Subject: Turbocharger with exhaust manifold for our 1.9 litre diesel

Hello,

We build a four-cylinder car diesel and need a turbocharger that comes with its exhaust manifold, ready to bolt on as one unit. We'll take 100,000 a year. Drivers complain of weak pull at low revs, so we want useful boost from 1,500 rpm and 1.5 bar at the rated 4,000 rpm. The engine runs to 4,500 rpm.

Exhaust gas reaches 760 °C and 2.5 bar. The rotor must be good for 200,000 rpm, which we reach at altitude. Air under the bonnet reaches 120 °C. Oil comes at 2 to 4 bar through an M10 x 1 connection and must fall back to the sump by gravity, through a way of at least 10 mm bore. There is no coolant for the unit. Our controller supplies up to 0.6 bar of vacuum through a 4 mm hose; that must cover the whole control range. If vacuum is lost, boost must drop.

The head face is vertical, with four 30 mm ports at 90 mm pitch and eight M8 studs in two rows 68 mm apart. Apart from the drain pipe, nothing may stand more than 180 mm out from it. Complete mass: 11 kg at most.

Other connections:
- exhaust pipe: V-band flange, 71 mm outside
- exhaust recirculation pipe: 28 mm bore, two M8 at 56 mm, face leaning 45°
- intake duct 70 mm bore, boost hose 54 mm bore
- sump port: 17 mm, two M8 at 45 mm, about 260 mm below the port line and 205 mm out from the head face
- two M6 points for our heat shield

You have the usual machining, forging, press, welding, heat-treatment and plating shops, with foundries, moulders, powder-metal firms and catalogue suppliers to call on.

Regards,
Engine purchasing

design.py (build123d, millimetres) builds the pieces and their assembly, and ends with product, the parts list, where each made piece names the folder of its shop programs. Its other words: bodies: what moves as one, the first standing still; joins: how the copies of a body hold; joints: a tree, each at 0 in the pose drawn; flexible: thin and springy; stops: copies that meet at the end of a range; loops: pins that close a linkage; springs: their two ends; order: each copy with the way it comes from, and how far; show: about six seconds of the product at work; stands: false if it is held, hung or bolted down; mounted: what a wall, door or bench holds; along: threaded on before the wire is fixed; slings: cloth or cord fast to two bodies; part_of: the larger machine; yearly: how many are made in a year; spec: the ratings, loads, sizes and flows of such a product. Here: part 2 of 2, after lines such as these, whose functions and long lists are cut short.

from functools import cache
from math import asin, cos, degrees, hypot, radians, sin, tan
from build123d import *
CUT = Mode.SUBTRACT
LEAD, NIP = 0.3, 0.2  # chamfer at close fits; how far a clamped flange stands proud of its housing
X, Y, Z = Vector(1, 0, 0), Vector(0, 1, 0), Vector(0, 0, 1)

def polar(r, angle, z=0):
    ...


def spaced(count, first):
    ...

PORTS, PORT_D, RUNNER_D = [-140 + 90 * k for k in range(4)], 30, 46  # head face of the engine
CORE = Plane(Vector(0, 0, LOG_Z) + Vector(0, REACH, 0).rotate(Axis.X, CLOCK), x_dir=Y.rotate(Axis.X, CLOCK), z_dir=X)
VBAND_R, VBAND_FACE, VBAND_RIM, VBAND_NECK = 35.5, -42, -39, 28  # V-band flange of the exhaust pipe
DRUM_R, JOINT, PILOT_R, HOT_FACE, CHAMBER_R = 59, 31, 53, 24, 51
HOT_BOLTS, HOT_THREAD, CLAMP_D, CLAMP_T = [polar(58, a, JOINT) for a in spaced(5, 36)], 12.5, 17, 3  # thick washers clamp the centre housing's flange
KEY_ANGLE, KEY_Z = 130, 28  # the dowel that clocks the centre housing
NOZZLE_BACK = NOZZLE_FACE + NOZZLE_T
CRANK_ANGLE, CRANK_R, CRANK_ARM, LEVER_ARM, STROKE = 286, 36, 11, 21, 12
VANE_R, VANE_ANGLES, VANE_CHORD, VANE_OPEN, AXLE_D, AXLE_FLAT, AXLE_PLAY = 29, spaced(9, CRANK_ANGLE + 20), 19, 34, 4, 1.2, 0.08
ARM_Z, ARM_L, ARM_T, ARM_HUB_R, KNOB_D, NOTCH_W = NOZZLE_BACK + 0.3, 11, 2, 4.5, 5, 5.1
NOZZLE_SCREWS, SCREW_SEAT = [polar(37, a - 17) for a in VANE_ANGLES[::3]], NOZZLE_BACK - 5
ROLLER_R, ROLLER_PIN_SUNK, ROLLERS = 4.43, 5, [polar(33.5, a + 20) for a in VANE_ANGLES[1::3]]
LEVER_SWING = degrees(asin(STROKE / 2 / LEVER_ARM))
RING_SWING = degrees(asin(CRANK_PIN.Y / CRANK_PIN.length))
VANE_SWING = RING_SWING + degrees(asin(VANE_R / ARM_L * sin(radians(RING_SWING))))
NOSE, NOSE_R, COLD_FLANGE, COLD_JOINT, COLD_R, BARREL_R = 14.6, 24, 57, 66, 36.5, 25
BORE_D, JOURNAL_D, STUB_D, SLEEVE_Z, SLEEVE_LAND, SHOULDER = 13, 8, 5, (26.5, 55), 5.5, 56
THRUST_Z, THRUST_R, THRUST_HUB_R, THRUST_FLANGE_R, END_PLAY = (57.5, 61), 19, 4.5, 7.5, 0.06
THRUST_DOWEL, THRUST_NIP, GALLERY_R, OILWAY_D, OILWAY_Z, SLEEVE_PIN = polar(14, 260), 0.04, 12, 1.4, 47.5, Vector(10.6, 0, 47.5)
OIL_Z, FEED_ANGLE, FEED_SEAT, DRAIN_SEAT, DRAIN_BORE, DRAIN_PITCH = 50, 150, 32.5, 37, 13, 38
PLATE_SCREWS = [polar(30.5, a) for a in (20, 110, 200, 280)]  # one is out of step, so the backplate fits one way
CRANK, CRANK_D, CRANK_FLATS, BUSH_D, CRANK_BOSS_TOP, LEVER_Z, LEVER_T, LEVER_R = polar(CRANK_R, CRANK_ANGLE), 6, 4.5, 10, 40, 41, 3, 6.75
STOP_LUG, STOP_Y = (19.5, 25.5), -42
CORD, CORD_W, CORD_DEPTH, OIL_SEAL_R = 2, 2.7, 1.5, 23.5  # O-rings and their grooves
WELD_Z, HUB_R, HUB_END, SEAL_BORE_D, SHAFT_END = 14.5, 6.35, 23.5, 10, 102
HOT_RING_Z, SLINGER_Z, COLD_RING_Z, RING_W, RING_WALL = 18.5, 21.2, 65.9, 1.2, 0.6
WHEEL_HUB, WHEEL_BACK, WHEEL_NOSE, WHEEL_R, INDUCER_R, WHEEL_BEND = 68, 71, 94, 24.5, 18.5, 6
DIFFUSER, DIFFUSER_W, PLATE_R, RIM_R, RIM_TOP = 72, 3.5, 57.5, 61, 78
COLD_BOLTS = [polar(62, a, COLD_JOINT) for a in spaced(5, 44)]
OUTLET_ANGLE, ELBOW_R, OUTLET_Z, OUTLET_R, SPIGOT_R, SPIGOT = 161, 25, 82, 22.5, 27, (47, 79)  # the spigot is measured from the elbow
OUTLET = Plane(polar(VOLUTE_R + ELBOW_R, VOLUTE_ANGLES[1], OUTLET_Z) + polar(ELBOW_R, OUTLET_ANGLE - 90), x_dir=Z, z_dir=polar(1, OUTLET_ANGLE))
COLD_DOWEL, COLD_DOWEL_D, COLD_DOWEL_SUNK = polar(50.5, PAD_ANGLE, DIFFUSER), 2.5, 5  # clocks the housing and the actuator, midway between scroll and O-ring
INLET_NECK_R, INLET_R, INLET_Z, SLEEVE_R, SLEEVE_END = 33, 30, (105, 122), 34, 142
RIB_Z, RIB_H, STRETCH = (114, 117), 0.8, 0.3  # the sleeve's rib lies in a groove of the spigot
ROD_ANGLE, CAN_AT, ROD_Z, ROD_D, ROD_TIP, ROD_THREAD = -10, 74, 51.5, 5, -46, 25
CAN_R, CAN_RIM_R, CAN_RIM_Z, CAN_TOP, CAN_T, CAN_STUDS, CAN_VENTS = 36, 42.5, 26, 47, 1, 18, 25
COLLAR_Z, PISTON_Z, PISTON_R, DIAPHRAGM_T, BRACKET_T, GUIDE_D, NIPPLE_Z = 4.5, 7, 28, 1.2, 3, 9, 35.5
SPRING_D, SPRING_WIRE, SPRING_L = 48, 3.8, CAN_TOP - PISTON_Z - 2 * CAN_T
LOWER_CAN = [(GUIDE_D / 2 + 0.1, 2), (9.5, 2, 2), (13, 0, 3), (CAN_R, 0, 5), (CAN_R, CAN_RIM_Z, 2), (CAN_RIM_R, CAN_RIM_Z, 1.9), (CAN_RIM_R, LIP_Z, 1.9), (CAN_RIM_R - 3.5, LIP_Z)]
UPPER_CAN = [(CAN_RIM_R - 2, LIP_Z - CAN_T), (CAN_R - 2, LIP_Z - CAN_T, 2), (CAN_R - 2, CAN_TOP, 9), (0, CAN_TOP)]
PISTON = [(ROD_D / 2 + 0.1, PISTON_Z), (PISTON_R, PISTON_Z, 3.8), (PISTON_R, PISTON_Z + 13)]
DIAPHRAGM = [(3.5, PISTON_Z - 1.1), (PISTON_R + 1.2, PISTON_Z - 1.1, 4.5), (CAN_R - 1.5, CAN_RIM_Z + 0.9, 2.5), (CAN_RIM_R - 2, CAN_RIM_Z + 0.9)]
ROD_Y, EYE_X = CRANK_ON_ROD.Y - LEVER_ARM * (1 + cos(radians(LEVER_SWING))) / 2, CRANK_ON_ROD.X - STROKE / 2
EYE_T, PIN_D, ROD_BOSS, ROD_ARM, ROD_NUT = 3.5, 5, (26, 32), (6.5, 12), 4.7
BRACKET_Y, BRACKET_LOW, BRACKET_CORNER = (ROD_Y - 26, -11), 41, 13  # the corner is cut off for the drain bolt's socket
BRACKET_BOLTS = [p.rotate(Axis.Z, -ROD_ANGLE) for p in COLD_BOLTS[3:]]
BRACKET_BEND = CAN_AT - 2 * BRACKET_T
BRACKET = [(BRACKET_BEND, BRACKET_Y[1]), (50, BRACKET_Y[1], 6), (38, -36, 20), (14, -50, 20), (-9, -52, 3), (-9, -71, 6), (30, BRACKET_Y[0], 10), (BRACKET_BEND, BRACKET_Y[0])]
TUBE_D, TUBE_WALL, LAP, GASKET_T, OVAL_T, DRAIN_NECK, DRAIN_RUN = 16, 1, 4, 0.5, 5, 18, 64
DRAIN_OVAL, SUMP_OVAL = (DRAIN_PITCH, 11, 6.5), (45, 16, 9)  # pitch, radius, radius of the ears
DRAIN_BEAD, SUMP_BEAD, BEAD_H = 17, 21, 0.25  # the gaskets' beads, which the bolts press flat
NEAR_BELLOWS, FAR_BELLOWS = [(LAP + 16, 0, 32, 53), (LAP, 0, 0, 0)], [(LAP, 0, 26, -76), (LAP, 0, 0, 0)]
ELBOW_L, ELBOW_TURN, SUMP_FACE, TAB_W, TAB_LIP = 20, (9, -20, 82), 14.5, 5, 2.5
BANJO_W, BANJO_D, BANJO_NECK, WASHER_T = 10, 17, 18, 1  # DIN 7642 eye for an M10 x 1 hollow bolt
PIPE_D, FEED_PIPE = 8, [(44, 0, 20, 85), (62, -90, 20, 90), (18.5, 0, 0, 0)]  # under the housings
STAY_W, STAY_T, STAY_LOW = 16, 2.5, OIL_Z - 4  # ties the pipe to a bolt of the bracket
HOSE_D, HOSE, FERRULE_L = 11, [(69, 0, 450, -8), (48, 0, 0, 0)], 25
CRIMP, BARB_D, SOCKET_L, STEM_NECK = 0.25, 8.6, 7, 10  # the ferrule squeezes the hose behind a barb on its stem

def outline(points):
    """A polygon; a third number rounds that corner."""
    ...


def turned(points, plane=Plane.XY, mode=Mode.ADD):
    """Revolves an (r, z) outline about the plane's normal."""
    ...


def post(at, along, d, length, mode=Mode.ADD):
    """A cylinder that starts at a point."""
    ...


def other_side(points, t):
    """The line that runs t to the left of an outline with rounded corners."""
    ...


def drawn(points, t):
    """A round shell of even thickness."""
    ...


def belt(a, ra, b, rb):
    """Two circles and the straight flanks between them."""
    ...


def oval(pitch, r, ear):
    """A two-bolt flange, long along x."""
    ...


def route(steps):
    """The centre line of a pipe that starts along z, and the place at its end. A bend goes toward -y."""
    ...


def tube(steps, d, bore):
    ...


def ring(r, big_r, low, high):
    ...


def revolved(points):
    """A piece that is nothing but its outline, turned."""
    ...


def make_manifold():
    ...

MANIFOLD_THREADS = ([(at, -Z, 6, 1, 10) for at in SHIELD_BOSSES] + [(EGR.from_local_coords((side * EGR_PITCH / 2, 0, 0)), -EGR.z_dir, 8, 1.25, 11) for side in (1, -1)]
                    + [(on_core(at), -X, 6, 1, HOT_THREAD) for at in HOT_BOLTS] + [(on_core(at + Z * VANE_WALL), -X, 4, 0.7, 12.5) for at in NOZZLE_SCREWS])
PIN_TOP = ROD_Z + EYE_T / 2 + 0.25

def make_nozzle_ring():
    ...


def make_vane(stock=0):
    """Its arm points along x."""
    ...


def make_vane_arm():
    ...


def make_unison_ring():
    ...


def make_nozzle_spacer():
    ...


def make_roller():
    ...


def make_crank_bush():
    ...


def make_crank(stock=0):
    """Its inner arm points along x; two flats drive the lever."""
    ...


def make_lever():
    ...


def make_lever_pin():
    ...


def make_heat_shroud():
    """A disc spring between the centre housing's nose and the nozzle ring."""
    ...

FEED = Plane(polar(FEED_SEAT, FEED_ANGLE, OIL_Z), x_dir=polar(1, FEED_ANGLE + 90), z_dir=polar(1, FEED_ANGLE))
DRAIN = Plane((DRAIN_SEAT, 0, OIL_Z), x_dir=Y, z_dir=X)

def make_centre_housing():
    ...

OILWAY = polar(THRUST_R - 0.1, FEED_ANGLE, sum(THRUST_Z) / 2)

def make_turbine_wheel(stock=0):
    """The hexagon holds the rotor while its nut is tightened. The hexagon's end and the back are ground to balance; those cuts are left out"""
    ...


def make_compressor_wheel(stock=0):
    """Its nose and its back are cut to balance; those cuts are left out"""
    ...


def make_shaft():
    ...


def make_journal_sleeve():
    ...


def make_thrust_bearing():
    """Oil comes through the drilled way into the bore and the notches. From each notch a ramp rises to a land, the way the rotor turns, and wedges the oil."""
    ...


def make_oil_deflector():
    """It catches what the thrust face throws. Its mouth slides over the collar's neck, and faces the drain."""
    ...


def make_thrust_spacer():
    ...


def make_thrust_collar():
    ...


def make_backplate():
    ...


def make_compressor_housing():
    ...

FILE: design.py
INLET_SLEEVE_OUT = [(SLEEVE_R + 3, INLET_Z[0], 0.8), (SLEEVE_R + 3, INLET_Z[0] + 3, 0.8), (SLEEVE_R, INLET_Z[0] + 3.5, 1), (SLEEVE_R, 130), (SLEEVE_R + 1.5, 131, 1), (SLEEVE_R + 1.5, 136, 8), (SLEEVE_R, SLEEVE_END, 1)]
GRIP_R = INLET_R - STRETCH

INLET_SLEEVE_IN = [(INLET_R + 0.5, SLEEVE_END), (GRIP_R, INLET_Z[1] + 2), (GRIP_R, RIB_Z[1]), (GRIP_R - RIB_H, RIB_Z[1] - 0.3), (GRIP_R - RIB_H, RIB_Z[0] + 1.2), (GRIP_R, RIB_Z[0]), (GRIP_R, INLET_Z[0])]


def make_inlet_sleeve():
    with BuildPart() as part:
        turned(INLET_SLEEVE_OUT + INLET_SLEEVE_IN)
        for a in spaced(4, 35):
            post(polar(SLEEVE_R - 0.6, a, INLET_Z[0] + 3), Z, 2, 18)  # low ribs
    return part.part


# ---------------------------------------------------------------- Vacuum actuator
ROD = [(0, ROD_TIP), (ROD_D / 2, ROD_TIP), (ROD_D / 2, COLLAR_Z), (5.5, COLLAR_Z), (5.5, PISTON_Z - 1), (3.5, PISTON_Z - 1), (3.5, PISTON_Z), (ROD_D / 2, PISTON_Z), (ROD_D / 2, PISTON_Z + 8), (0, PISTON_Z + 8)]
GUIDE_IN = [(ROD_D / 2 + 0.45, COLLAR_Z), (ROD_D / 2 + 0.1, 2), (ROD_D / 2 + 0.1, 0.5), (ROD_D / 2 + 0.6, -3.5)]  # an hourglass, so that the rod can be lifted off the lever
GUIDE_OUT = [(GUIDE_D / 2 - 0.1, -3.5), (GUIDE_D / 2, 0), (7.5, 0), (7.5, 2), (GUIDE_D / 2, 2), (GUIDE_D / 2 - 0.1, COLLAR_Z)]
NIPPLE = [(1.25, -2), (1.97, -2), (1.97, 0), (3.25, 0), (3.25, 1.5), (2.5, 1.5), (2.5, 10), (2.9, 10.5), (2.2, 14), (1.25, 14)]  # for a 4 mm vacuum hose


def make_lower_can(profile=LOWER_CAN):
    with BuildPart() as part:
        drawn(profile, CAN_T)
        for side in (1, -1):
            post((side * CAN_STUDS, 0, 0), Z, 5, CAN_T, CUT)
            post((0, side * CAN_VENTS, 0), Z, 3, CAN_T, CUT)
    return part.part


def make_upper_can():
    with BuildPart() as part:
        drawn(UPPER_CAN, CAN_T)
        post((0, 0, NIPPLE_Z), -X, 4, CAN_R, CUT)
    return part.part


def make_piston():
    with BuildPart() as part:
        drawn(PISTON, CAN_T)
    return part.part


def make_diaphragm():
    # Its fabric ply is left out
    with BuildPart() as part:
        drawn(DIAPHRAGM, DIAPHRAGM_T)
    return part.part


def make_spring():
    return revolved(ring(SPRING_D / 2 - SPRING_WIRE, SPRING_D / 2, 0, SPRING_L))


def make_rod():
    return revolved(ROD)


def make_rod_guide():
    return revolved(GUIDE_OUT + GUIDE_IN)


def make_nipple():
    return revolved(NIPPLE)


def make_rod_end(bored=True):
    """Two nuts clamp its boss anywhere along the rod's thread. The slot lets the lever's pin follow its arc"""
    (near, far), (inner, outer) = ROD_BOSS, ROD_ARM
    with BuildPart() as part:
        with BuildSketch():
            Circle(5.8)
            add(outline([(3, -4.5), (13, inner, 4), (near, inner, 1.4), (near, 0), (far, 0), (far, outer, 4), (9, outer, 8), (0, 5)]))
            add(belt((0, -0.6), PIN_D / 2 + 0.1, (0, 0.6), PIN_D / 2 + 0.1), mode=CUT)
        extrude(amount=EYE_T / 2, both=True)
        post((near, 0, 0), X, 10, far - near)
        if bored:
            post((near, 0, 0), X, ROD_D + 0.3, far - near, CUT)
    return part.part


def make_bracket():
    """x runs along the rod."""
    with BuildPart() as part:
        extrude(Pos(0, 0, COLD_JOINT) * outline(BRACKET), -BRACKET_T)
        side = [(BRACKET_BEND - 0.1, COLD_JOINT), (CAN_AT, COLD_JOINT, 2 * BRACKET_T), (CAN_AT, BRACKET_LOW)]
        extrude(Plane.XZ.offset(-BRACKET_Y[1]) * outline(side + other_side(side[::-1], BRACKET_T)), BRACKET_Y[1] - BRACKET_Y[0])
        chamfer(part.edges().filter_by(Axis.X).group_by(Axis.Z)[0].sort_by(Axis.Y)[-1], BRACKET_CORNER)
        fillet(part.edges().filter_by(Axis.X).group_by(Axis.Z)[0].sort_by(Axis.Y)[0], 4)
        for at in BRACKET_BOLTS:
            post(at, -Z, 6.6, BRACKET_T, CUT)
        for y, d in ((-CAN_STUDS, 5.5), (0, GUIDE_D + 0.4), (CAN_STUDS, 5.5)):
            post((CAN_AT, ROD_Y + y, ROD_Z), -X, d, BRACKET_T, CUT)
    return part.part


# ---------------------------------------------------------------- Oil drain and feed
SUMP = Plane(Pos(0, 0, ELBOW_L + LAP) * Rot(*ELBOW_TURN) * Pos(0, 0, SUMP_FACE))

FERRULE = [(PIPE_D / 2, 0), (6, 0), (6.5, 0.5), (6.5, FERRULE_L - 3), (6.8, FERRULE_L - 2.5), (6.8, FERRULE_L), (HOSE_D / 2 + 0.1, FERRULE_L),
           (HOSE_D / 2 + 0.1, FERRULE_L - 2.5), (HOSE_D / 2 - CRIMP, FERRULE_L - 3), (HOSE_D / 2 - CRIMP, 1.5), (PIPE_D / 2, 1.5)]  # as crimped


def bolt_holes(plane, pitch, d, depth):
    for side in (1, -1):
        post(plane.from_local_coords((side * pitch / 2, 0, 0)), plane.z_dir, d, depth, CUT)


def bead(d):
    """Embosses a gasket round its bore. The gaskets' rubber skin is left out"""
    for z, mode in ((GASKET_T, Mode.ADD), (0, CUT)):
        turned([(0, z), (d / 2 + BEAD_H, z), (d / 2, z + BEAD_H), (0, z + BEAD_H)], mode=mode)


def make_drain_flange():
    with BuildPart() as part:
        extrude(oval(*DRAIN_OVAL), OVAL_T)
        turned([(0, OVAL_T), (TUBE_D / 2 + 1.5, OVAL_T), (TUBE_D / 2, OVAL_T + 1.5), (TUBE_D / 2, DRAIN_NECK), (0, DRAIN_NECK)])
        post((0, 0, 0), Z, DRAIN_BORE, DRAIN_NECK, CUT)
        bolt_holes(Plane.XY, DRAIN_PITCH, 6.6, OVAL_T)
    return part.part


def make_drain_gasket(beaded=True):
    with BuildPart() as part:
        extrude(oval(*DRAIN_OVAL), GASKET_T)
        if beaded:
            bead(DRAIN_BEAD)
        post((0, 0, 0), Z, DRAIN_BORE + 0.5, GASKET_T + BEAD_H, CUT)
        bolt_holes(Plane.XY, DRAIN_PITCH, 6.5, GASKET_T)
    return part.part


def make_drain_tube():
    return revolved(ring(TUBE_D / 2 - TUBE_WALL, TUBE_D / 2, 0, DRAIN_RUN))


def make_drain_elbow():
    stem, neck = SUMP.offset(-SUMP_FACE), ELBOW_L + LAP
    with BuildPart() as part:
        turned([(0, 0), (TUBE_D / 2, 0), (TUBE_D / 2, LAP + 9), (10.5, LAP + 9.5, 1), (11, neck), (0, neck)])
        turned([(0, -12), (12, -12, 11), (12, SUMP_FACE - OVAL_T - 1), (13, SUMP_FACE - OVAL_T), (0, SUMP_FACE - OVAL_T)], stem)
        extrude(SUMP * oval(*SUMP_OVAL), -OVAL_T)
        post((0, 0, 0), Z, DRAIN_BORE, neck, CUT)
        turned([(0, -8.5), (8.5, -8.5, 8), (8.5, SUMP_FACE), (0, SUMP_FACE)], stem, CUT)
        bolt_holes(SUMP.offset(-OVAL_T), SUMP_OVAL[0], 8.5, OVAL_T)
    return part.part


def sump_tabs():
    """The middle of each straight flank of the sump flange, x pointing outward."""
    flanks = oval(*SUMP_OVAL).edges().filter_by(GeomType.LINE)
    return [Plane(e @ 0.5, x_dir=(e % 0.5).cross(Z) * (1 if (e % 0.5).cross(Z).dot(e @ 0.5) > 0 else -1), z_dir=Z) for e in flanks]


def make_sump_gasket(folded=True, beaded=True):
    """Four tabs are folded round the flange, so that the gasket travels with the pipe."""
    t, reach = GASKET_T, 2 * GASKET_T + 0.1
    tab = [(-1, 0), (reach - t, 0, t), (reach - t, -OVAL_T, t), (-TAB_LIP, -OVAL_T)] if folded else [(-1, 0), (reach - t, 0, t), (reach - t, -OVAL_T - TAB_LIP - 0.8)]
    with BuildPart() as part:
        extrude(oval(SUMP_OVAL[0], SUMP_OVAL[1] - 0.6, SUMP_OVAL[2] - 0.6), t)
        for plane in sump_tabs():
            extrude(plane * Plane.XZ * outline(tab + other_side(tab, t)[::-1]), TAB_W / 2, both=True)
        if beaded:
            bead(SUMP_BEAD)
        post((0, 0, 0), Z, 17, t + BEAD_H, CUT)
        bolt_holes(Plane.XY, SUMP_OVAL[0], 8.5, t)
    return part.part


def make_feed_pipe():
    with BuildPart() as part:
        tube(FEED_PIPE, PIPE_D, PIPE_D - 2)
    return part.part


def make_pipe_stay():
    """x runs from its bolt to the pipe, which is brazed along its tab"""
    top = COLD_JOINT - BRACKET_T
    side = [(0, top), (STAY_REACH, top, 2 * STAY_T), (STAY_REACH, STAY_LOW)]
    with BuildPart() as part:
        extrude(Plane.XZ * outline(side + other_side(side[::-1], STAY_T)), STAY_W / 2, both=True)
        post((0, 0, top), -Z, STAY_W, STAY_T)
        post((0, 0, top), -Z, 6.6, STAY_T, CUT)
    return part.part


def make_ferrule():
    return revolved(FERRULE)


# ---------------------------------------------------------------- Bought parts
def hexagon(af, z, height):
    extrude(Pos(0, 0, z) * Face(Wire.make_polygon([polar(af / 3 ** 0.5, a) for a in spaced(6, 0)])), height)


def shank(d, length):
    turned([(0, 0), (d / 2, 0), (d / 2, 0.12 * d - length), (0.39 * d, -length), (0, -length)])


def make_flange_bolt(length=12):
    with BuildPart() as part:
        shank(6, length)
        turned([(0, 0), (7.1, 0), (7.1, 1.1), (5, 2), (0, 2)])
        hexagon(10, 1, 5.6)
    return part.part


def make_hex_bolt(length=14):
    with BuildPart() as part:
        shank(6, length)
        hexagon(10, 0, 4)
    return part.part


def make_socket_screw(length, head):
    """M4: a cap screw, a countersunk screw or a set screw."""
    with BuildPart() as part:
        shank(4, length)
        if head:
            turned(ring(0, 3.5, 0, 4) if head == "cap" else [(0, 0), (4.48, 0), (2, -2.48), (0, -2.48)])
        top = 4 if head == "cap" else 0
        extrude(Pos(0, 0, top) * Face(Wire.make_polygon([polar({"cap": 3, "sunk": 2.5, None: 2}[head] / 3 ** 0.5, a) for a in spaced(6, 0)])), -2, mode=CUT)
    return part.part


def make_nut(d, af, height, flange=0):
    with BuildPart() as part:
        hexagon(af, 0, height)
        if flange:
            turned([(0, 0), (flange / 2, 0), (flange / 2, 1), (af / 2, 1.8), (0, 1.8)])
        post((0, 0, 0), Z, d, height, CUT)
    return part.part


def make_dowel(d, length):
    # The ridges of the grooved pins are left out
    return revolved([(0, 0), (0.4 * d, 0), (d / 2, d / 10), (d / 2, length - d / 10), (0.4 * d, length), (0, length)])


def make_headed_pin():
    return revolved([(0, 1.8), (2.6, 1.8, 1.6), (2.6, 0), (1.5, 0), (1.5, -5.7), (1.2, -6), (0, -6)])


def make_o_ring(bore):
    with BuildPart() as part:
        Torus((bore + CORD) / 2, CORD / 2)
    return part.part


def make_seal_ring(bore):
    """As it sits, sprung into its bore."""
    with BuildPart() as part:
        turned(ring(bore / 2 - RING_WALL, bore / 2, 0.05, RING_W + 0.05))
        with Locations((-bore / 2, 0)):
            Box(3, 0.15, 4, mode=CUT)
    return part.part


def make_clip():
    with BuildPart() as part:
        turned(ring(2, 4.5, 0, 0.7))
        extrude(outline([(0, 1.6), (0, -1.6), (5, -2.2), (5, 2.2)]), 0.7, mode=CUT)
    return part.part


def make_bellows(steps, count):
    path = route(steps)[0]
    with BuildPart() as part:
        tube(steps, TUBE_D + 1.4, TUBE_D + 0.1)
        places = [(LAP + 1 + (path.length - 2 * LAP - 2) * k / (count - 1)) / path.length for k in range(count)]
        add([Solid.make_torus(9.6, 1.15, Plane(path @ s, z_dir=path % s)) for s in places])
    return part.part


def hose_tail(plane):
    turned([(0, 0), (PIPE_D / 2, 0), (PIPE_D / 2, FERRULE_L - 2.5), (BARB_D / 2, FERRULE_L - 2.5), (PIPE_D / 2 - 0.2, FERRULE_L), (0, FERRULE_L)], plane)


def make_hose_stem():
    with BuildPart() as part:
        post((0, 0, 0), -Z, 10, STEM_NECK)
        hose_tail(Plane.XY)
        post((0, 0, -STEM_NECK), Z, PIPE_D + 0.1, SOCKET_L, CUT)
        post((0, 0, -STEM_NECK), Z, 4.5, STEM_NECK + FERRULE_L, CUT)
    return part.part


def make_banjo_eye(tail):
    """With a tail for the hose, or with a socket for the pipe."""
    edge = (BANJO_D ** 2 - BANJO_W ** 2) ** 0.5 / 2
    with BuildPart() as part:
        Sphere(BANJO_D / 2)
        Box(BANJO_D, BANJO_D, BANJO_W, mode=Mode.INTERSECT)
        post((edge - 1, 0, 0), X, 10, BANJO_NECK - edge + 1)
        if tail:
            hose_tail(Plane.YZ.offset(BANJO_NECK))
        else:
            post((BANJO_NECK, 0, 0), -X, PIPE_D + 0.1, SOCKET_L, CUT)
        turned([(0, -6), (5.05, -6), (5.05, -3), (6.3, -2), (6.3, 2), (5.05, 3), (5.05, 6), (0, 6)], mode=CUT)
        post((0, 0, 0), X, 4.5, BANJO_NECK + FERRULE_L, CUT)
    return part.part


def make_banjo_bolt():
    with BuildPart() as part:
        shank(10, 22)
        hexagon(14, 0, 6)
        post((0, 0, 6), -Z, 7, 1, CUT)
        post((0, 0, -22), Z, 5, 18, CUT)
        post((-6, 0, -WASHER_T - BANJO_W / 2), X, 3, 12, CUT)
    return part.part


def make_hose():
    with BuildPart() as part:
        tube(HOSE, HOSE_D, PIPE_D)
    return part.part


# Places of the sub-assemblies
core = CORE.location
rod_frame = core * Rot(0, 0, ROD_ANGLE)
can = rod_frame * Plane((CAN_AT, ROD_Y, ROD_Z), x_dir=Y, z_dir=X).location
vanes = [core * Rot(0, 0, a) * Pos(VANE_R, 0) * Rot(0, 0, -VANE_SWING) for a in VANE_ANGLES]
crank = core * Pos(CRANK) * Rot(0, 0, CRANK_ANGLE - LEVER_SWING)
lever = core * Pos(CRANK) * Rot(0, 0, ROD_ANGLE - 90 - LEVER_SWING)
drain = core * DRAIN.offset(GASKET_T).location
near_bellows = drain * Pos(0, 0, DRAIN_NECK - LAP)
drain_tube = near_bellows * route(NEAR_BELLOWS)[1] * Pos(0, 0, -LAP)
far_bellows = drain_tube * Pos(0, 0, DRAIN_RUN - LAP)
elbow = far_bellows * route(FAR_BELLOWS)[1] * Pos(0, 0, -LAP)
feed = core * FEED.location
banjo = feed * Pos(0, 0, WASHER_T + BANJO_W / 2)
feed_pipe = banjo * Plane((BANJO_NECK - SOCKET_L, 0, 0), x_dir=Y, z_dir=X).location
pipe_run = (core.inverse() * feed_pipe * route(FEED_PIPE)[0]).edges().sort_by(SortBy.LENGTH)[-1]
to_pipe = Z.cross(-(pipe_run % 0))
STAY_REACH = (pipe_run @ 0 - COLD_BOLTS[3]).dot(to_pipe) - PIPE_D / 2
stay = core * Plane(COLD_BOLTS[3] - Z * COLD_JOINT, x_dir=to_pipe, z_dir=Z).location
hose_stem = feed_pipe * route(FEED_PIPE)[1] * Pos(0, 0, STEM_NECK - SOCKET_L)
hose = hose_stem * Pos(0, 0, 1.5)
hose_end = hose * route(HOSE)[1] * Pos(0, 0, 1.5) * Rot(0, 180, 0)
LEVER_SHUT = radians(ROD_ANGLE + LEVER_SWING)
STOP_TIP = CRANK.X + LEVER_R / cos(LEVER_SHUT) + (CRANK.Y - STOP_Y + 1.55) * tan(LEVER_SHUT)
stop = core * Plane((0, STOP_Y, LEVER_Z + LEVER_T / 2), x_dir=Y, z_dir=X).location

if __name__ == "__main__":
    vane, arm, spacer, roller, ferrule = make_vane(), make_vane_arm(), make_nozzle_spacer(), make_roller(), make_ferrule()
    bolt, long_bolt, hex_bolt, cap_screw, sunk_screw = make_flange_bolt(), make_flange_bolt(14), make_hex_bolt(), make_socket_screw(20, "cap"), make_socket_screw(14, "sunk")
    clamp, rod_nut = revolved(ring(3.2, CLAMP_D / 2, 0, CLAMP_T)), make_nut(5, 8, ROD_NUT)
    nut, stud, roller_pin, washer = make_nut(5, 8, 5), revolved([(0, 0), (2.5, 0), (2.5, 9.4), (1.9, 10), (0, 10)]), make_dowel(3, 10), revolved(ring(5.1, 6.75, 0, WASHER_T))
    assembly = Compound(children=[
        Location() * make_manifold(),  # Manifold-1
        core * make_nozzle_ring(),  # Nozzle ring-1
        *[core * Pos(at) * spacer for at in NOZZLE_SCREWS],  # Nozzle spacer
        *[core * Pos(at + Z * SCREW_SEAT) * cap_screw for at in NOZZLE_SCREWS],  # Nozzle screw
        *[place * vane for place in vanes],  # Vane
        *[place * arm for place in vanes],  # Vane arm
        core * Rot(0, 0, -RING_SWING) * make_unison_ring(),  # Unison ring-1
        *[core * Pos(at + Z * (NOZZLE_BACK - ROLLER_PIN_SUNK)) * roller_pin for at in ROLLERS],  # Roller pin
        *[core * Pos(at) * roller for at in ROLLERS],  # Roller
        core * make_heat_shroud(),  # Heat shroud-1
        core * make_centre_housing(),  # Centre housing-1
        core * Plane(polar(PILOT_R - 7, KEY_ANGLE, KEY_Z), z_dir=polar(1, KEY_ANGLE)).location * make_dowel(4, 12),  # Clocking pin-1
        *[core * Pos(at + Z * NIP) * clamp for at in HOT_BOLTS],  # Clamp washer
        *[core * Pos(at + Z * (NIP + CLAMP_T)) * hex_bolt for at in HOT_BOLTS],  # Turbine bolt
        core * Pos(CRANK) * make_crank_bush(),  # Crank bush-1
        crank * make_crank(),  # Crank-1
        lever * make_lever(),  # Lever-1
        lever * Pos(LEVER_ARM, 0) * make_lever_pin(),  # Lever pin-1
        lever * Pos(LEVER_ARM, 0, PIN_TOP) * make_clip(),  # Clip-1
        stop * Pos(0, 0, STOP_TIP + 16) * make_socket_screw(16, None),  # Stop screw-1
        stop * Pos(0, 0, STOP_LUG[1]) * make_nut(4, 7, 3.2),  # Stop nut-1
        core * make_journal_sleeve(),  # Journal sleeve-1
        core * Plane(SLEEVE_PIN, z_dir=X).location * make_headed_pin(),  # Sleeve pin-1
        core * make_turbine_wheel(),  # Turbine wheel-1
        core * make_shaft(),  # Shaft-1
        core * Pos(0, 0, HOT_RING_Z) * make_seal_ring(BORE_D),  # Turbine seal ring-1
        core * make_thrust_spacer(),  # Thrust spacer-1
        core * make_thrust_bearing(),  # Thrust bearing-1
        core * Pos(OILWAY - polar(1, FEED_ANGLE)) * Sphere(0.75),  # Oilway plug-1
        core * Pos(THRUST_DOWEL + Z * (THRUST_Z[0] - 3)) * make_dowel(2, 8),  # Thrust pin-1
        core * make_thrust_collar(),  # Thrust collar-1
        core * make_oil_deflector(),  # Oil deflector-1
        core * Pos(0, 0, COLD_RING_Z) * make_seal_ring(SEAL_BORE_D),  # Compressor seal ring-1
        core * Pos(0, 0, COLD_JOINT - CORD_DEPTH / 2) * make_o_ring(2 * OIL_SEAL_R - CORD),  # Oil seal-1
        core * make_backplate(),  # Backplate-1
        *[core * Pos(at + Z * (DIFFUSER - 0.12)) * sunk_screw for at in PLATE_SCREWS],  # Backplate screw
        core * make_compressor_wheel(),  # Compressor wheel-1
        core * Pos(0, 0, WHEEL_NOSE) * make_nut(STUB_D, 8, 5, 11.8),  # Shaft nut-1
        core * Pos(0, 0, DIFFUSER - CORD_DEPTH / 2) * make_o_ring(110),  # Air seal-1
        core * make_compressor_housing(),  # Compressor housing-1
        core * Pos(COLD_DOWEL + Z * (COLD_DOWEL_SUNK - 8)) * make_dowel(COLD_DOWEL_D, 8),  # Housing pin-1
        *[core * Pos(at) * Rot(180, 0, 0) * bolt for at in COLD_BOLTS[:3]],  # Housing bolt
        *[core * Pos(at - Z * grip) * Rot(180, 0, 0) * long_bolt for at, grip in zip(COLD_BOLTS[3:], (BRACKET_T + STAY_T, BRACKET_T))],  # Bracket bolt
        core * make_inlet_sleeve(),  # Inlet sleeve-1
        rod_frame * make_bracket(),  # Bracket-1
        can * make_lower_can(),  # Lower can-1
        *[can * Pos(side * CAN_STUDS, 0, CAN_T) * Rot(180, 0, 0) * stud for side in (1, -1)],  # Can stud
        *[can * Pos(side * CAN_STUDS, 0, -BRACKET_T) * Rot(180, 0, 0) * nut for side in (1, -1)],  # Nut
        can * make_rod_guide(),  # Rod guide-1
        can * make_rod(),  # Rod-1
        can * make_diaphragm(),  # Diaphragm-1
        can * make_piston(),  # Piston-1
        can * Pos(0, 0, PISTON_Z + CAN_T) * nut,  # Nut
        can * Pos(0, 0, PISTON_Z + CAN_T) * make_spring(),  # Spring-1
        can * make_upper_can(),  # Upper can-1
        can * Plane((2 - CAN_R, 0, NIPPLE_Z), z_dir=-X).location * make_nipple(),  # Nipple-1
        rod_frame * Pos(EYE_X, ROD_Y, ROD_Z) * make_rod_end(),  # Rod end-1
        *[can * Pos(0, 0, EYE_X + x - CAN_AT) * rod_nut for x in (ROD_BOSS[1], ROD_BOSS[0] - ROD_NUT)],  # Rod nut
        core * DRAIN.location * make_drain_gasket(),  # Drain gasket-1
        drain * make_drain_flange(),  # Drain flange-1
        *[drain * Pos(side * DRAIN_PITCH / 2, 0, OVAL_T) * hex_bolt for side in (1, -1)],  # Drain bolt
        near_bellows * make_bellows(NEAR_BELLOWS, 12),  # Near bellows-1
        drain_tube * make_drain_tube(),  # Drain tube-1
        far_bellows * make_bellows(FAR_BELLOWS, 10),  # Far bellows-1
        elbow * make_drain_elbow(),  # Drain elbow-1
        elbow * SUMP.location * make_sump_gasket(),  # Sump gasket-1
        *[feed * Pos(0, 0, z) * washer for z in (0, WASHER_T + BANJO_W)],  # Sealing washer
        banjo * make_banjo_eye(False),  # Pipe banjo-1
        feed * Pos(0, 0, BANJO_W + 2 * WASHER_T) * make_banjo_bolt(),  # Banjo bolt-1
        feed_pipe * make_feed_pipe(),  # Feed pipe-1
        stay * make_pipe_stay(),  # Pipe stay-1
        hose_stem * make_hose_stem(),  # Hose stem-1
        hose * make_hose(),  # Feed hose-1
        *[place * ferrule for place in (hose_stem, hose_end)],  # Ferrule
        hose_end * Plane((0, 0, -BANJO_NECK), x_dir=Z, z_dir=X).location * make_banjo_eye(True),  # Hose banjo-1
    ])


def made(name, material, finish, **more):
    return {name: {"folder": name.lower().replace(" ", "_"), "material": material, "finish": finish, **more}}


def thread(male, d, pitch, start, end):
    return {"male": male, "d": d, "pitch": pitch, "from": list(start), "to": list(end)}


def female(at, along, d, pitch, depth):
    return thread(False, d, pitch, Vector(at), Vector(at) + along * depth)


def copies(name, first, last):
    return [f"{name}-{k}" for k in range(first, last + 1)]


def at(place, *point):
    return list((place * Pos(*point)).position)


def way(place, direction=Z):
    return list((place * Pos(direction)).position - place.position)


def put(names, direction=None, travel=None, **more):
    return {"put": [names] if isinstance(names, str) else names, **({"from": list(direction), "travel": travel} if travel else {}), **more}


def flange_bolt(length):
    return {"bought": f"DIN 6921 serrated flange bolt M6 x {length}", "material": "steel", "finish": "zinc steel", "grams": 7, "threads": [thread(True, 6, 1, (0, 0, 0), (0, 0, -length))]}


STAINLESS, HOT_STEEL, PULL = "stainless steel 304", "stainless steel 316", way(can)
product = {
    "name": "Variable-nozzle turbocharger with exhaust manifold",

    "yearly": 100000,
    "part_of": "car diesel engine",
    "stands": False,
    "mounted": ["Manifold-1"],
    "pieces": {
        **made("Manifold", "ductile iron", "cast iron", threads=[female(*hole) for hole in MANIFOLD_THREADS]),
        **made("Nozzle ring", HOT_STEEL, "stainless steel"),
        **made("Nozzle spacer", "sintered stainless steel", "stainless steel"),
        **made("Vane", HOT_STEEL, "stainless steel"),
        **made("Vane arm", STAINLESS, "stainless steel"),
        **made("Unison ring", STAINLESS, "stainless steel"),
        **made("Roller", "sintered stainless steel", "stainless steel"),
        **made("Heat shroud", "stainless spring steel 301", "stainless steel", flexible=True),  # drawn free, into the nose that presses it
        **made("Centre housing", "cast iron", "cast iron"),
        **made("Crank bush", "sintered stainless steel", "stainless steel"),
        **made("Crank", HOT_STEEL, "stainless steel"),
        **made("Lever", STAINLESS, "stainless steel"),
        **made("Lever pin", STAINLESS, "stainless steel"),
        **made("Journal sleeve", "phosphor bronze", "bronze"),
        **made("Turbine wheel", HOT_STEEL, "stainless steel"),
        **made("Shaft", "alloy steel 42CrMo4", "steel", threads=[thread(True, STUB_D, 0.8, (0, 0, WHEEL_NOSE - 1), (0, 0, SHAFT_END))]),
        **made("Thrust spacer", "bearing steel 100Cr6", "steel"),
        **made("Thrust bearing", "sintered bronze", "bronze"),
        **made("Thrust collar", "bearing steel 100Cr6", "steel"),
        **made("Oil deflector", "steel DC01", "steel"),
        **made("Backplate", "aluminium A380", "aluminium"),
        **made("Compressor wheel", "aluminium A356", "aluminium"),
        **made("Compressor housing", "aluminium A356", "aluminium"),
        **made("Inlet sleeve", "rubber NBR", "black rubber"),
        **made("Bracket", "steel DC01", "zinc steel"),
        **made("Lower can", "steel DC01", "zinc steel", set=True),
        **made("Upper can", "steel DC01", "zinc steel"),
        **made("Piston", "steel DC01", "zinc steel"),
        **made("Diaphragm", "rubber FKM", "black rubber"),
        **made("Spring", "spring steel", "steel"),
        **made("Rod", STAINLESS, "stainless steel", threads=[thread(True, ROD_D, 0.8, (0, 0, ROD_TIP), (0, 0, ROD_TIP + ROD_THREAD)), thread(True, ROD_D, 0.8, (0, 0, PISTON_Z + 1), (0, 0, PISTON_Z + 8))]),
        **made("Rod guide", "PPS-GF40", "black plastic"),
        **made("Nipple", "mild steel S235", "zinc steel"),
        **made("Rod end", "cast steel", "zinc steel"),
        **made("Drain gasket", STAINLESS, "stainless steel", flexible=True),  # its bead is drawn free, into the flange that presses it
        **made("Drain flange", STAINLESS, "stainless steel"),
        **made("Drain tube", STAINLESS, "stainless steel"),
        **made("Drain elbow", STAINLESS, "stainless steel"),
        **made("Sump gasket", "steel DC01", "blackened steel", set=True),
        **made("Feed pipe", "mild steel S235", "zinc steel"),
        **made("Pipe stay", "steel DC01", "zinc steel"),
        **made("Ferrule", "cold-heading steel C10C", "blackened steel", set=True),  # black zinc
        "Nozzle screw": {"bought": "ISO4762 M4x20 of alloy A286, with a deformed locking thread", "material": HOT_STEEL},
        "Roller pin": {"bought": "DIN 1472 half-grooved pin 3 x 10", "material": STAINLESS, "finish": "stainless steel", "grams": 0.6},
        "Clocking pin": {"bought": "DIN 1473 grooved pin 4 x 12", "material": "steel", "finish": "steel", "grams": 1.2},
        "Sleeve pin": {"bought": "DIN 1476 round-head grooved pin 3 x 6", "material": "steel", "finish": "steel", "grams": 0.5},
        "Thrust pin": {"bought": "ISO2338 2x8"},
        "Housing pin": {"bought": "ISO2338 2.5x8"},
        "Oilway plug": {"bought": "BALL 1.5"},
        "Turbine bolt": {"bought": "ISO4017 M6x14 of heat-resistant steel, with a deformed locking thread", "finish": "steel"},
        "Clamp washer": {"bought": "DIN 6340 hardened washer 6.4 x 17 x 3", "material": "steel", "finish": "steel", "grams": 4.6},
        "Housing bolt": flange_bolt(12),
        "Bracket bolt": flange_bolt(14),
        "Clip": {"bought": "DIN6799 4"},
        "Stop screw": {"bought": "ISO4026 M4x16"},
        "Stop nut": {"bought": "ISO4032 M4"},
        "Turbine seal ring": {"bought": "piston ring 13 x 1.2, chromium steel", "material": "stainless steel 420", "finish": "steel", "grams": 0.2, "flexible": True},
        "Compressor seal ring": {"bought": "piston ring 10 x 1.2", "material": "spring steel", "finish": "steel", "grams": 0.2, "flexible": True},
        "Oil seal": {"bought": "ORING 45x2 FKM", "material": "rubber FKM"},
        "Air seal": {"bought": "ORING 110x2 FKM", "material": "rubber FKM"},
        "Backplate screw": {"bought": "ISO10642 M4x14 with sealing coat under the head and locking patch"},
        "Shaft nut": {"bought": "DIN 6923 flange nut M5, left-hand", "material": "steel", "finish": "steel", "grams": 1.8, "threads": [female((0, 0, 0), Z, STUB_D, 0.8, 5)]},
        "Can stud": {"bought": "STUD M5x10"},
        "Nut": {"bought": "DIN 980 all-metal lock nut M5", "material": "steel", "finish": "zinc steel", "grams": 1.3, "threads": [female((0, 0, 0), Z, ROD_D, 0.8, 5)]},
        "Rod nut": {"bought": "ISO4032 M5"},
        "Drain bolt": {"bought": "ISO4017 M6x14 with locking patch"},
        "Near bellows": {"bought": "corrugated stainless hose DN16 x 54", "material": STAINLESS, "finish": "stainless steel", "grams": 14},
        "Far bellows": {"bought": "corrugated stainless hose DN16 x 42", "material": STAINLESS, "finish": "stainless steel", "grams": 11},
        "Sealing washer": {"bought": "DIN 7603 copper sealing ring 10 x 13.5", "material": "copper", "finish": "copper", "grams": 0.6},
        "Pipe banjo": {"bought": "DIN 7642 banjo eye 10, brazing socket 8", "material": "steel", "finish": "zinc steel", "grams": 14},  # bought bare, as is the stem, and plated with the pipe
        "Hose stem": {"bought": "hose stem DN8, brazing socket 8", "material": "steel", "finish": "zinc steel", "grams": 9},
        "Hose banjo": {"bought": "DIN 7642 banjo eye 10, hose tail 8", "material": "steel", "finish": "blackened steel", "grams": 20},
        "Banjo bolt": {"bought": "DIN 7643 hollow bolt M10 x 1, 22 long", "material": "steel", "finish": "zinc steel", "grams": 17, "threads": [thread(True, 10, 1, (0, 0, -12), (0, 0, -22))]},
        "Feed hose": {"bought": "PTFE hose DN8 in stainless braid, 180 long", "material": "PTFE", "finish": "stainless steel", "grams": 22, "flexible": True},
    },
    "bodies": {
        "frame": ["Manifold-1"],
        "rotor": ["Turbine wheel-1", "Shaft-1", "Thrust spacer-1", "Thrust collar-1", "Compressor wheel-1", "Shaft nut-1"],
        "rod": ["Rod-1", "Piston-1", "Nut-3", "Rod end-1", "Rod nut-1", "Rod nut-2"],
        "crank": ["Crank-1", "Lever-1", "Lever pin-1", "Clip-1"],
        "unison ring": ["Unison ring-1"],
        **{f"vane {k}": [f"Vane-{k}", f"Vane arm-{k}"] for k in range(1, 10)},
        **{f"roller {k}": [f"Roller-{k}"] for k in range(1, 4)},
    },
    "joins": [
        ["Turbine wheel-1", "Shaft-1", "weld"],  # electron-beam welded; the finished rotor is dipped in rust-preventive oil
        *[[f"Vane arm-{k}", f"Vane-{k}", "weld"] for k in range(1, 10)],  # laser welded, as are the lever and its pin
        ["Lever-1", "Crank-1", "weld"], ["Lever pin-1", "Lever-1", "weld"],
        *[[pin, "Nozzle ring-1", "press"] for pin in copies("Roller pin", 1, 3)],
        *[[name, "Centre housing-1", "press"] for name in ("Crank bush-1", "Clocking pin-1", "Sleeve pin-1", "Thrust pin-1")],
        ["Oilway plug-1", "Thrust bearing-1", "press"], ["Housing pin-1", "Compressor housing-1", "press"],
        ["Inlet sleeve-1", "Compressor housing-1", "press"],  # stretched on, with its rib in the groove
        *[[stud, "Lower can-1", "press"] for stud in copies("Can stud", 1, 2)],  # self-clinching; their flush heads are left out
        ["Lower can-1", "Upper can-1", "crimp"], ["Nipple-1", "Upper can-1", "solder"],  # every solder join is a silver braze, good to 400 C
        ["Near bellows-1", "Drain flange-1", "solder"], ["Near bellows-1", "Drain tube-1", "solder"], ["Far bellows-1", "Drain tube-1", "solder"], ["Far bellows-1", "Drain elbow-1", "solder"],
        ["Sump gasket-1", "Drain elbow-1", "stake"],  # its tabs are folded over
        ["Feed pipe-1", "Pipe banjo-1", "solder"], ["Feed pipe-1", "Hose stem-1", "solder"], ["Feed pipe-1", "Pipe stay-1", "solder"],
        ["Ferrule-1", "Feed hose-1", "crimp"], ["Ferrule-2", "Feed hose-1", "crimp"], ["Feed hose-1", "Hose stem-1", "crimp"], ["Feed hose-1", "Hose banjo-1", "crimp"],
    ],
    "joints": [
        {"name": "rotor", "type": "hinge", "on": "frame", "moves": "rotor", "at": at(core, 0, 0, 43), "axis": [-1, 0, 0]},  # the exhaust turns it, clockwise seen from the air inlet
        {"name": "rod", "type": "slide", "on": "frame", "moves": "rod", "at": at(can, 0, 0, 0), "axis": PULL, "range": [0, STROKE]},
        {"name": "crank", "type": "hinge", "on": "frame", "moves": "crank", "at": at(crank, 0, 0, 32), "axis": [1, 0, 0], "range": [0, 2 * LEVER_SWING]},
        {"name": "unison ring", "type": "hinge", "on": "frame", "moves": "unison ring", "at": at(core, 0, 0, ARM_Z + 1), "axis": [1, 0, 0], "range": [0, 2 * RING_SWING]},
        *[{"name": f"vane {k}", "type": "hinge", "on": "frame", "moves": f"vane {k}", "at": at(place, 0, 0, 13), "axis": [1, 0, 0], "range": [0, 2 * VANE_SWING]} for k, place in enumerate(vanes, 1)],
        *[{"name": f"roller {k}", "type": "hinge", "on": "frame", "moves": f"roller {k}", "at": at(core, p.X, p.Y, 20), "axis": [1, 0, 0]} for k, p in enumerate(ROLLERS, 1)],
    ],
    "loops": [
        {"type": "slot", "between": ["rod", "crank"], "at": at(lever, LEVER_ARM, 0, ROD_Z), "axis": [1, 0, 0], "along": way(rod_frame, Y)},
        {"type": "slot", "between": ["unison ring", "crank"], "at": at(crank, CRANK_ARM, 0, ARM_Z + 1), "axis": [1, 0, 0], "along": way(core, polar(1, CRANK_ANGLE - RING_SWING))},
        *[{"type": "slot", "between": ["unison ring", f"vane {k}"], "at": at(place, ARM_L, 0, ARM_Z + 1), "axis": [1, 0, 0], "along": way(core, polar(1, a - RING_SWING))} for k, (place, a) in enumerate(zip(vanes, VANE_ANGLES), 1)],
    ],
    "stops": [{"joint": "rod", "at": 0, "between": ["Rod-1", "Rod guide-1"]}, {"joint": "rod", "at": STROKE, "between": ["Lever-1", "Stop screw-1"]}],
    "springs": [{"copy": "Spring-1", "from": ["rod", at(can, 0, 0, PISTON_Z + CAN_T)], "to": ["frame", at(can, 0, 0, CAN_TOP - CAN_T)]}],
    "slings": [["Diaphragm-1", "frame", "rod"]],  # it rolls beside the piston and carries the pressure
    "order": [
        {"group": "nozzle", "steps": [put("Nozzle ring-1"), put(copies("Roller pin", 1, 3), X, 15), put(copies("Vane", 1, 9), -X, 12), put(copies("Vane arm", 1, 9), X, 10)]},
        {"group": "lever", "steps": [put("Lever-1"), put("Lever pin-1", X, 5)]},
        {"group": "rotor", "steps": [put("Shaft-1"), put("Turbine wheel-1", -X, 5), put("Turbine seal ring-1", X, 90)]},
        {"group": "thrust bearing", "steps": [put("Thrust bearing-1"), put("Oilway plug-1", way(feed), 3)]},
        {"group": "collar", "steps": [put("Thrust collar-1"), put("Compressor seal ring-1", X, 5), put("Oil deflector-1", way(drain, -Z), 26)]},
        {"group": "compressor housing", "steps": [put("Compressor housing-1"), put("Housing pin-1", -X, 12)]},
        {"group": "core", "steps": [
            put("Centre housing-1"), put("Crank bush-1", -X, 20), put("Crank-1", -X, 25), put("@lever", path=[way(core, Z * 4), way(core, Y * -40)]),
            put("Clocking pin-1", way(core, polar(1, KEY_ANGLE)), 10), put("Stop screw-1", way(stop), 40), put("Stop nut-1", way(stop), 40),
            put("Journal sleeve-1", X, 45), put("Sleeve pin-1", way(drain), 40), put("Thrust pin-1", X, 12), put("Heat shroud-1", -X, 5), put("@rotor", -X, 95),
            put("Thrust spacer-1", X, 45), put("@thrust bearing", X, 45), put("@collar", X, 40), put("Oil seal-1", X, 40), put("Backplate-1", X, 40),
            put(copies("Backplate screw", 1, 4), X, 20), put("Compressor wheel-1", X, 35), put("Shaft nut-1", X, 10), put("Air seal-1", X, 35)]},  # then spun up and trimmed to balance on its nut; that cut is left out
        {"group": "lid", "steps": [put("Upper can-1"), put("Nipple-1", way(can, -X), 5)]},
        {"group": "piston", "steps": [put("Rod-1"), put("Diaphragm-1", PULL, 12), put("Piston-1", PULL, 25), put("Nut-3", PULL, 25)]},
        {"group": "actuator", "steps": [put("Lower can-1"), put(copies("Can stud", 1, 2), PULL, 45), put("@piston", PULL, 80), put("Spring-1", PULL, 30), put("@lid", PULL, 25),
                                        put("Rod guide-1", way(can, -Z), 55), put("Rod nut-1", way(can, -Z), 20)]},
        {"group": "drain pipe", "steps": [put("Drain flange-1"), put("Near bellows-1", way(drain), 6), put("Drain tube-1", way(drain_tube), 6), put("Far bellows-1", way(drain_tube), 6), put("Drain elbow-1", way(elbow), 6)]},
        {"group": "drain", "steps": [put("@drain pipe"), put("Sump gasket-1", way(elbow * SUMP.location), 12)]},
        {"group": "feed pipe", "steps": [put("Feed pipe-1"), put("Pipe banjo-1", way(feed_pipe, -Z), 9), put("Hose stem-1", way(hose), 9), put("Pipe stay-1", way(stay, -X), 5)]},
        {"group": "feed", "steps": [put("@feed pipe"), put("Ferrule-1", way(hose), 26), put("Feed hose-1", way(hose), 26), put("Ferrule-2", way(hose_end, -Z), 26), put("Hose banjo-1", way(hose_end, -Z), 26)]},
        put("Manifold-1"), put(copies("Nozzle spacer", 1, 3), X, 35), put("@nozzle", X, 35), put(copies("Nozzle screw", 1, 3), X, 40), put("Unison ring-1", X, 20), put(copies("Roller", 1, 3), X, 20),
        put("@core", X, 50), *[put(name, path=[way(core, Z * lift), way(core, polar(60, a))]) for k, a in enumerate((36, 108, 120, 252, 324), 1) for name, lift in ((f"Clamp washer-{k}", 3), (f"Turbine bolt-{k}", 14.3))],
        put("Rod end-1", path=[way(core, Z * 6), way(rod_frame, Y * -40)]), put("Clip-1", way(lever, -X), 30),
        put("@compressor housing", X, 40), *[put(f"Housing bolt-{k}", path=[way(core, Z * -12.5), way(core, polar(60, a))]) for k, a in enumerate((44, 100, 270), 1)],
        put("Drain gasket-1", way(drain), 40), put("@drain", way(drain), 40), put(copies("Drain bolt", 1, 2), way(drain), 16),
        put("Bracket-1", way(rod_frame, -Y), 70), put("Bracket bolt-2", path=[way(core, Z * -14.3), way(core, polar(60, 255))]),
        put("Sealing washer-1", way(feed), 30), put("@feed", path=[way(feed, Z * 3), way(feed, X * 35), way(core, Y * -70)]), put("Sealing washer-2", way(feed), 20), put("Banjo bolt-1", way(feed), 25),
        put("Bracket bolt-1", path=[way(core, Z * -14.3), way(core, polar(60, 325))]),
        put("@actuator", PULL, 55), put(copies("Nut", 1, 2), path=[way(can, Z * -7), way(core, Z * -9), way(rod_frame, Y * -70)]),
        put("Rod nut-2", path=[way(can, Z * -8.2), way(rod_frame, Y * -30)]),  # the two nuts set the rod's length on the flow bench
        put("Inlet sleeve-1", X, 20),
    ],
    "spec": {
        "size": [360, None, None], "grams": 9500, "hot": {"Manifold-1": 760},
        "work": [{"drive": "rod", "by": "fluid", "out": "vane 1", "travel": 28, "newtons": 60, "rated": 190}],
        "loads": [{"in": "Manifold-1", "bar": 2.5}, {"in": "Compressor housing-1", "bar": 1.5}, {"in": "Feed pipe-1", "bar": 5}, {"joint": "rod", "newtons": 190}],
        "flows": [{"of": "exhaust gas", "bar": 2.5, "in": [PORTS[1], 0, 3], "out": at(core, 0, 12, VBAND_FACE + 3), "bore": 3},  # gas and air are narrowest between the blades
                  {"of": "air", "bar": 1.5, "in": at(core, 0, 12, INLET_Z[0]), "out": at(core * OUTLET.location, 0, 0, SPIGOT[0]), "bore": 3},
                  {"of": "oil", "bar": 4, "in": at(hose_end, 0, 0, -6), "out": at(feed, 0, 0, -20), "bore": 2.5},
                  {"of": "oil", "in": at(drain, 0, 0, -8), "out": at(elbow, 0, 0, 8), "bore": 12}],
    },
    "show": [{"move": {"rotor": 720}, "seconds": 1.5, "steady": True}, {"move": {"rod": STROKE, "rotor": 2160}, "seconds": 2, "steady": True},
             {"move": {"rotor": 3240}, "seconds": 1, "steady": True}, {"move": {"rod": 0, "rotor": 4320}, "seconds": 1.5, "steady": True}],
}
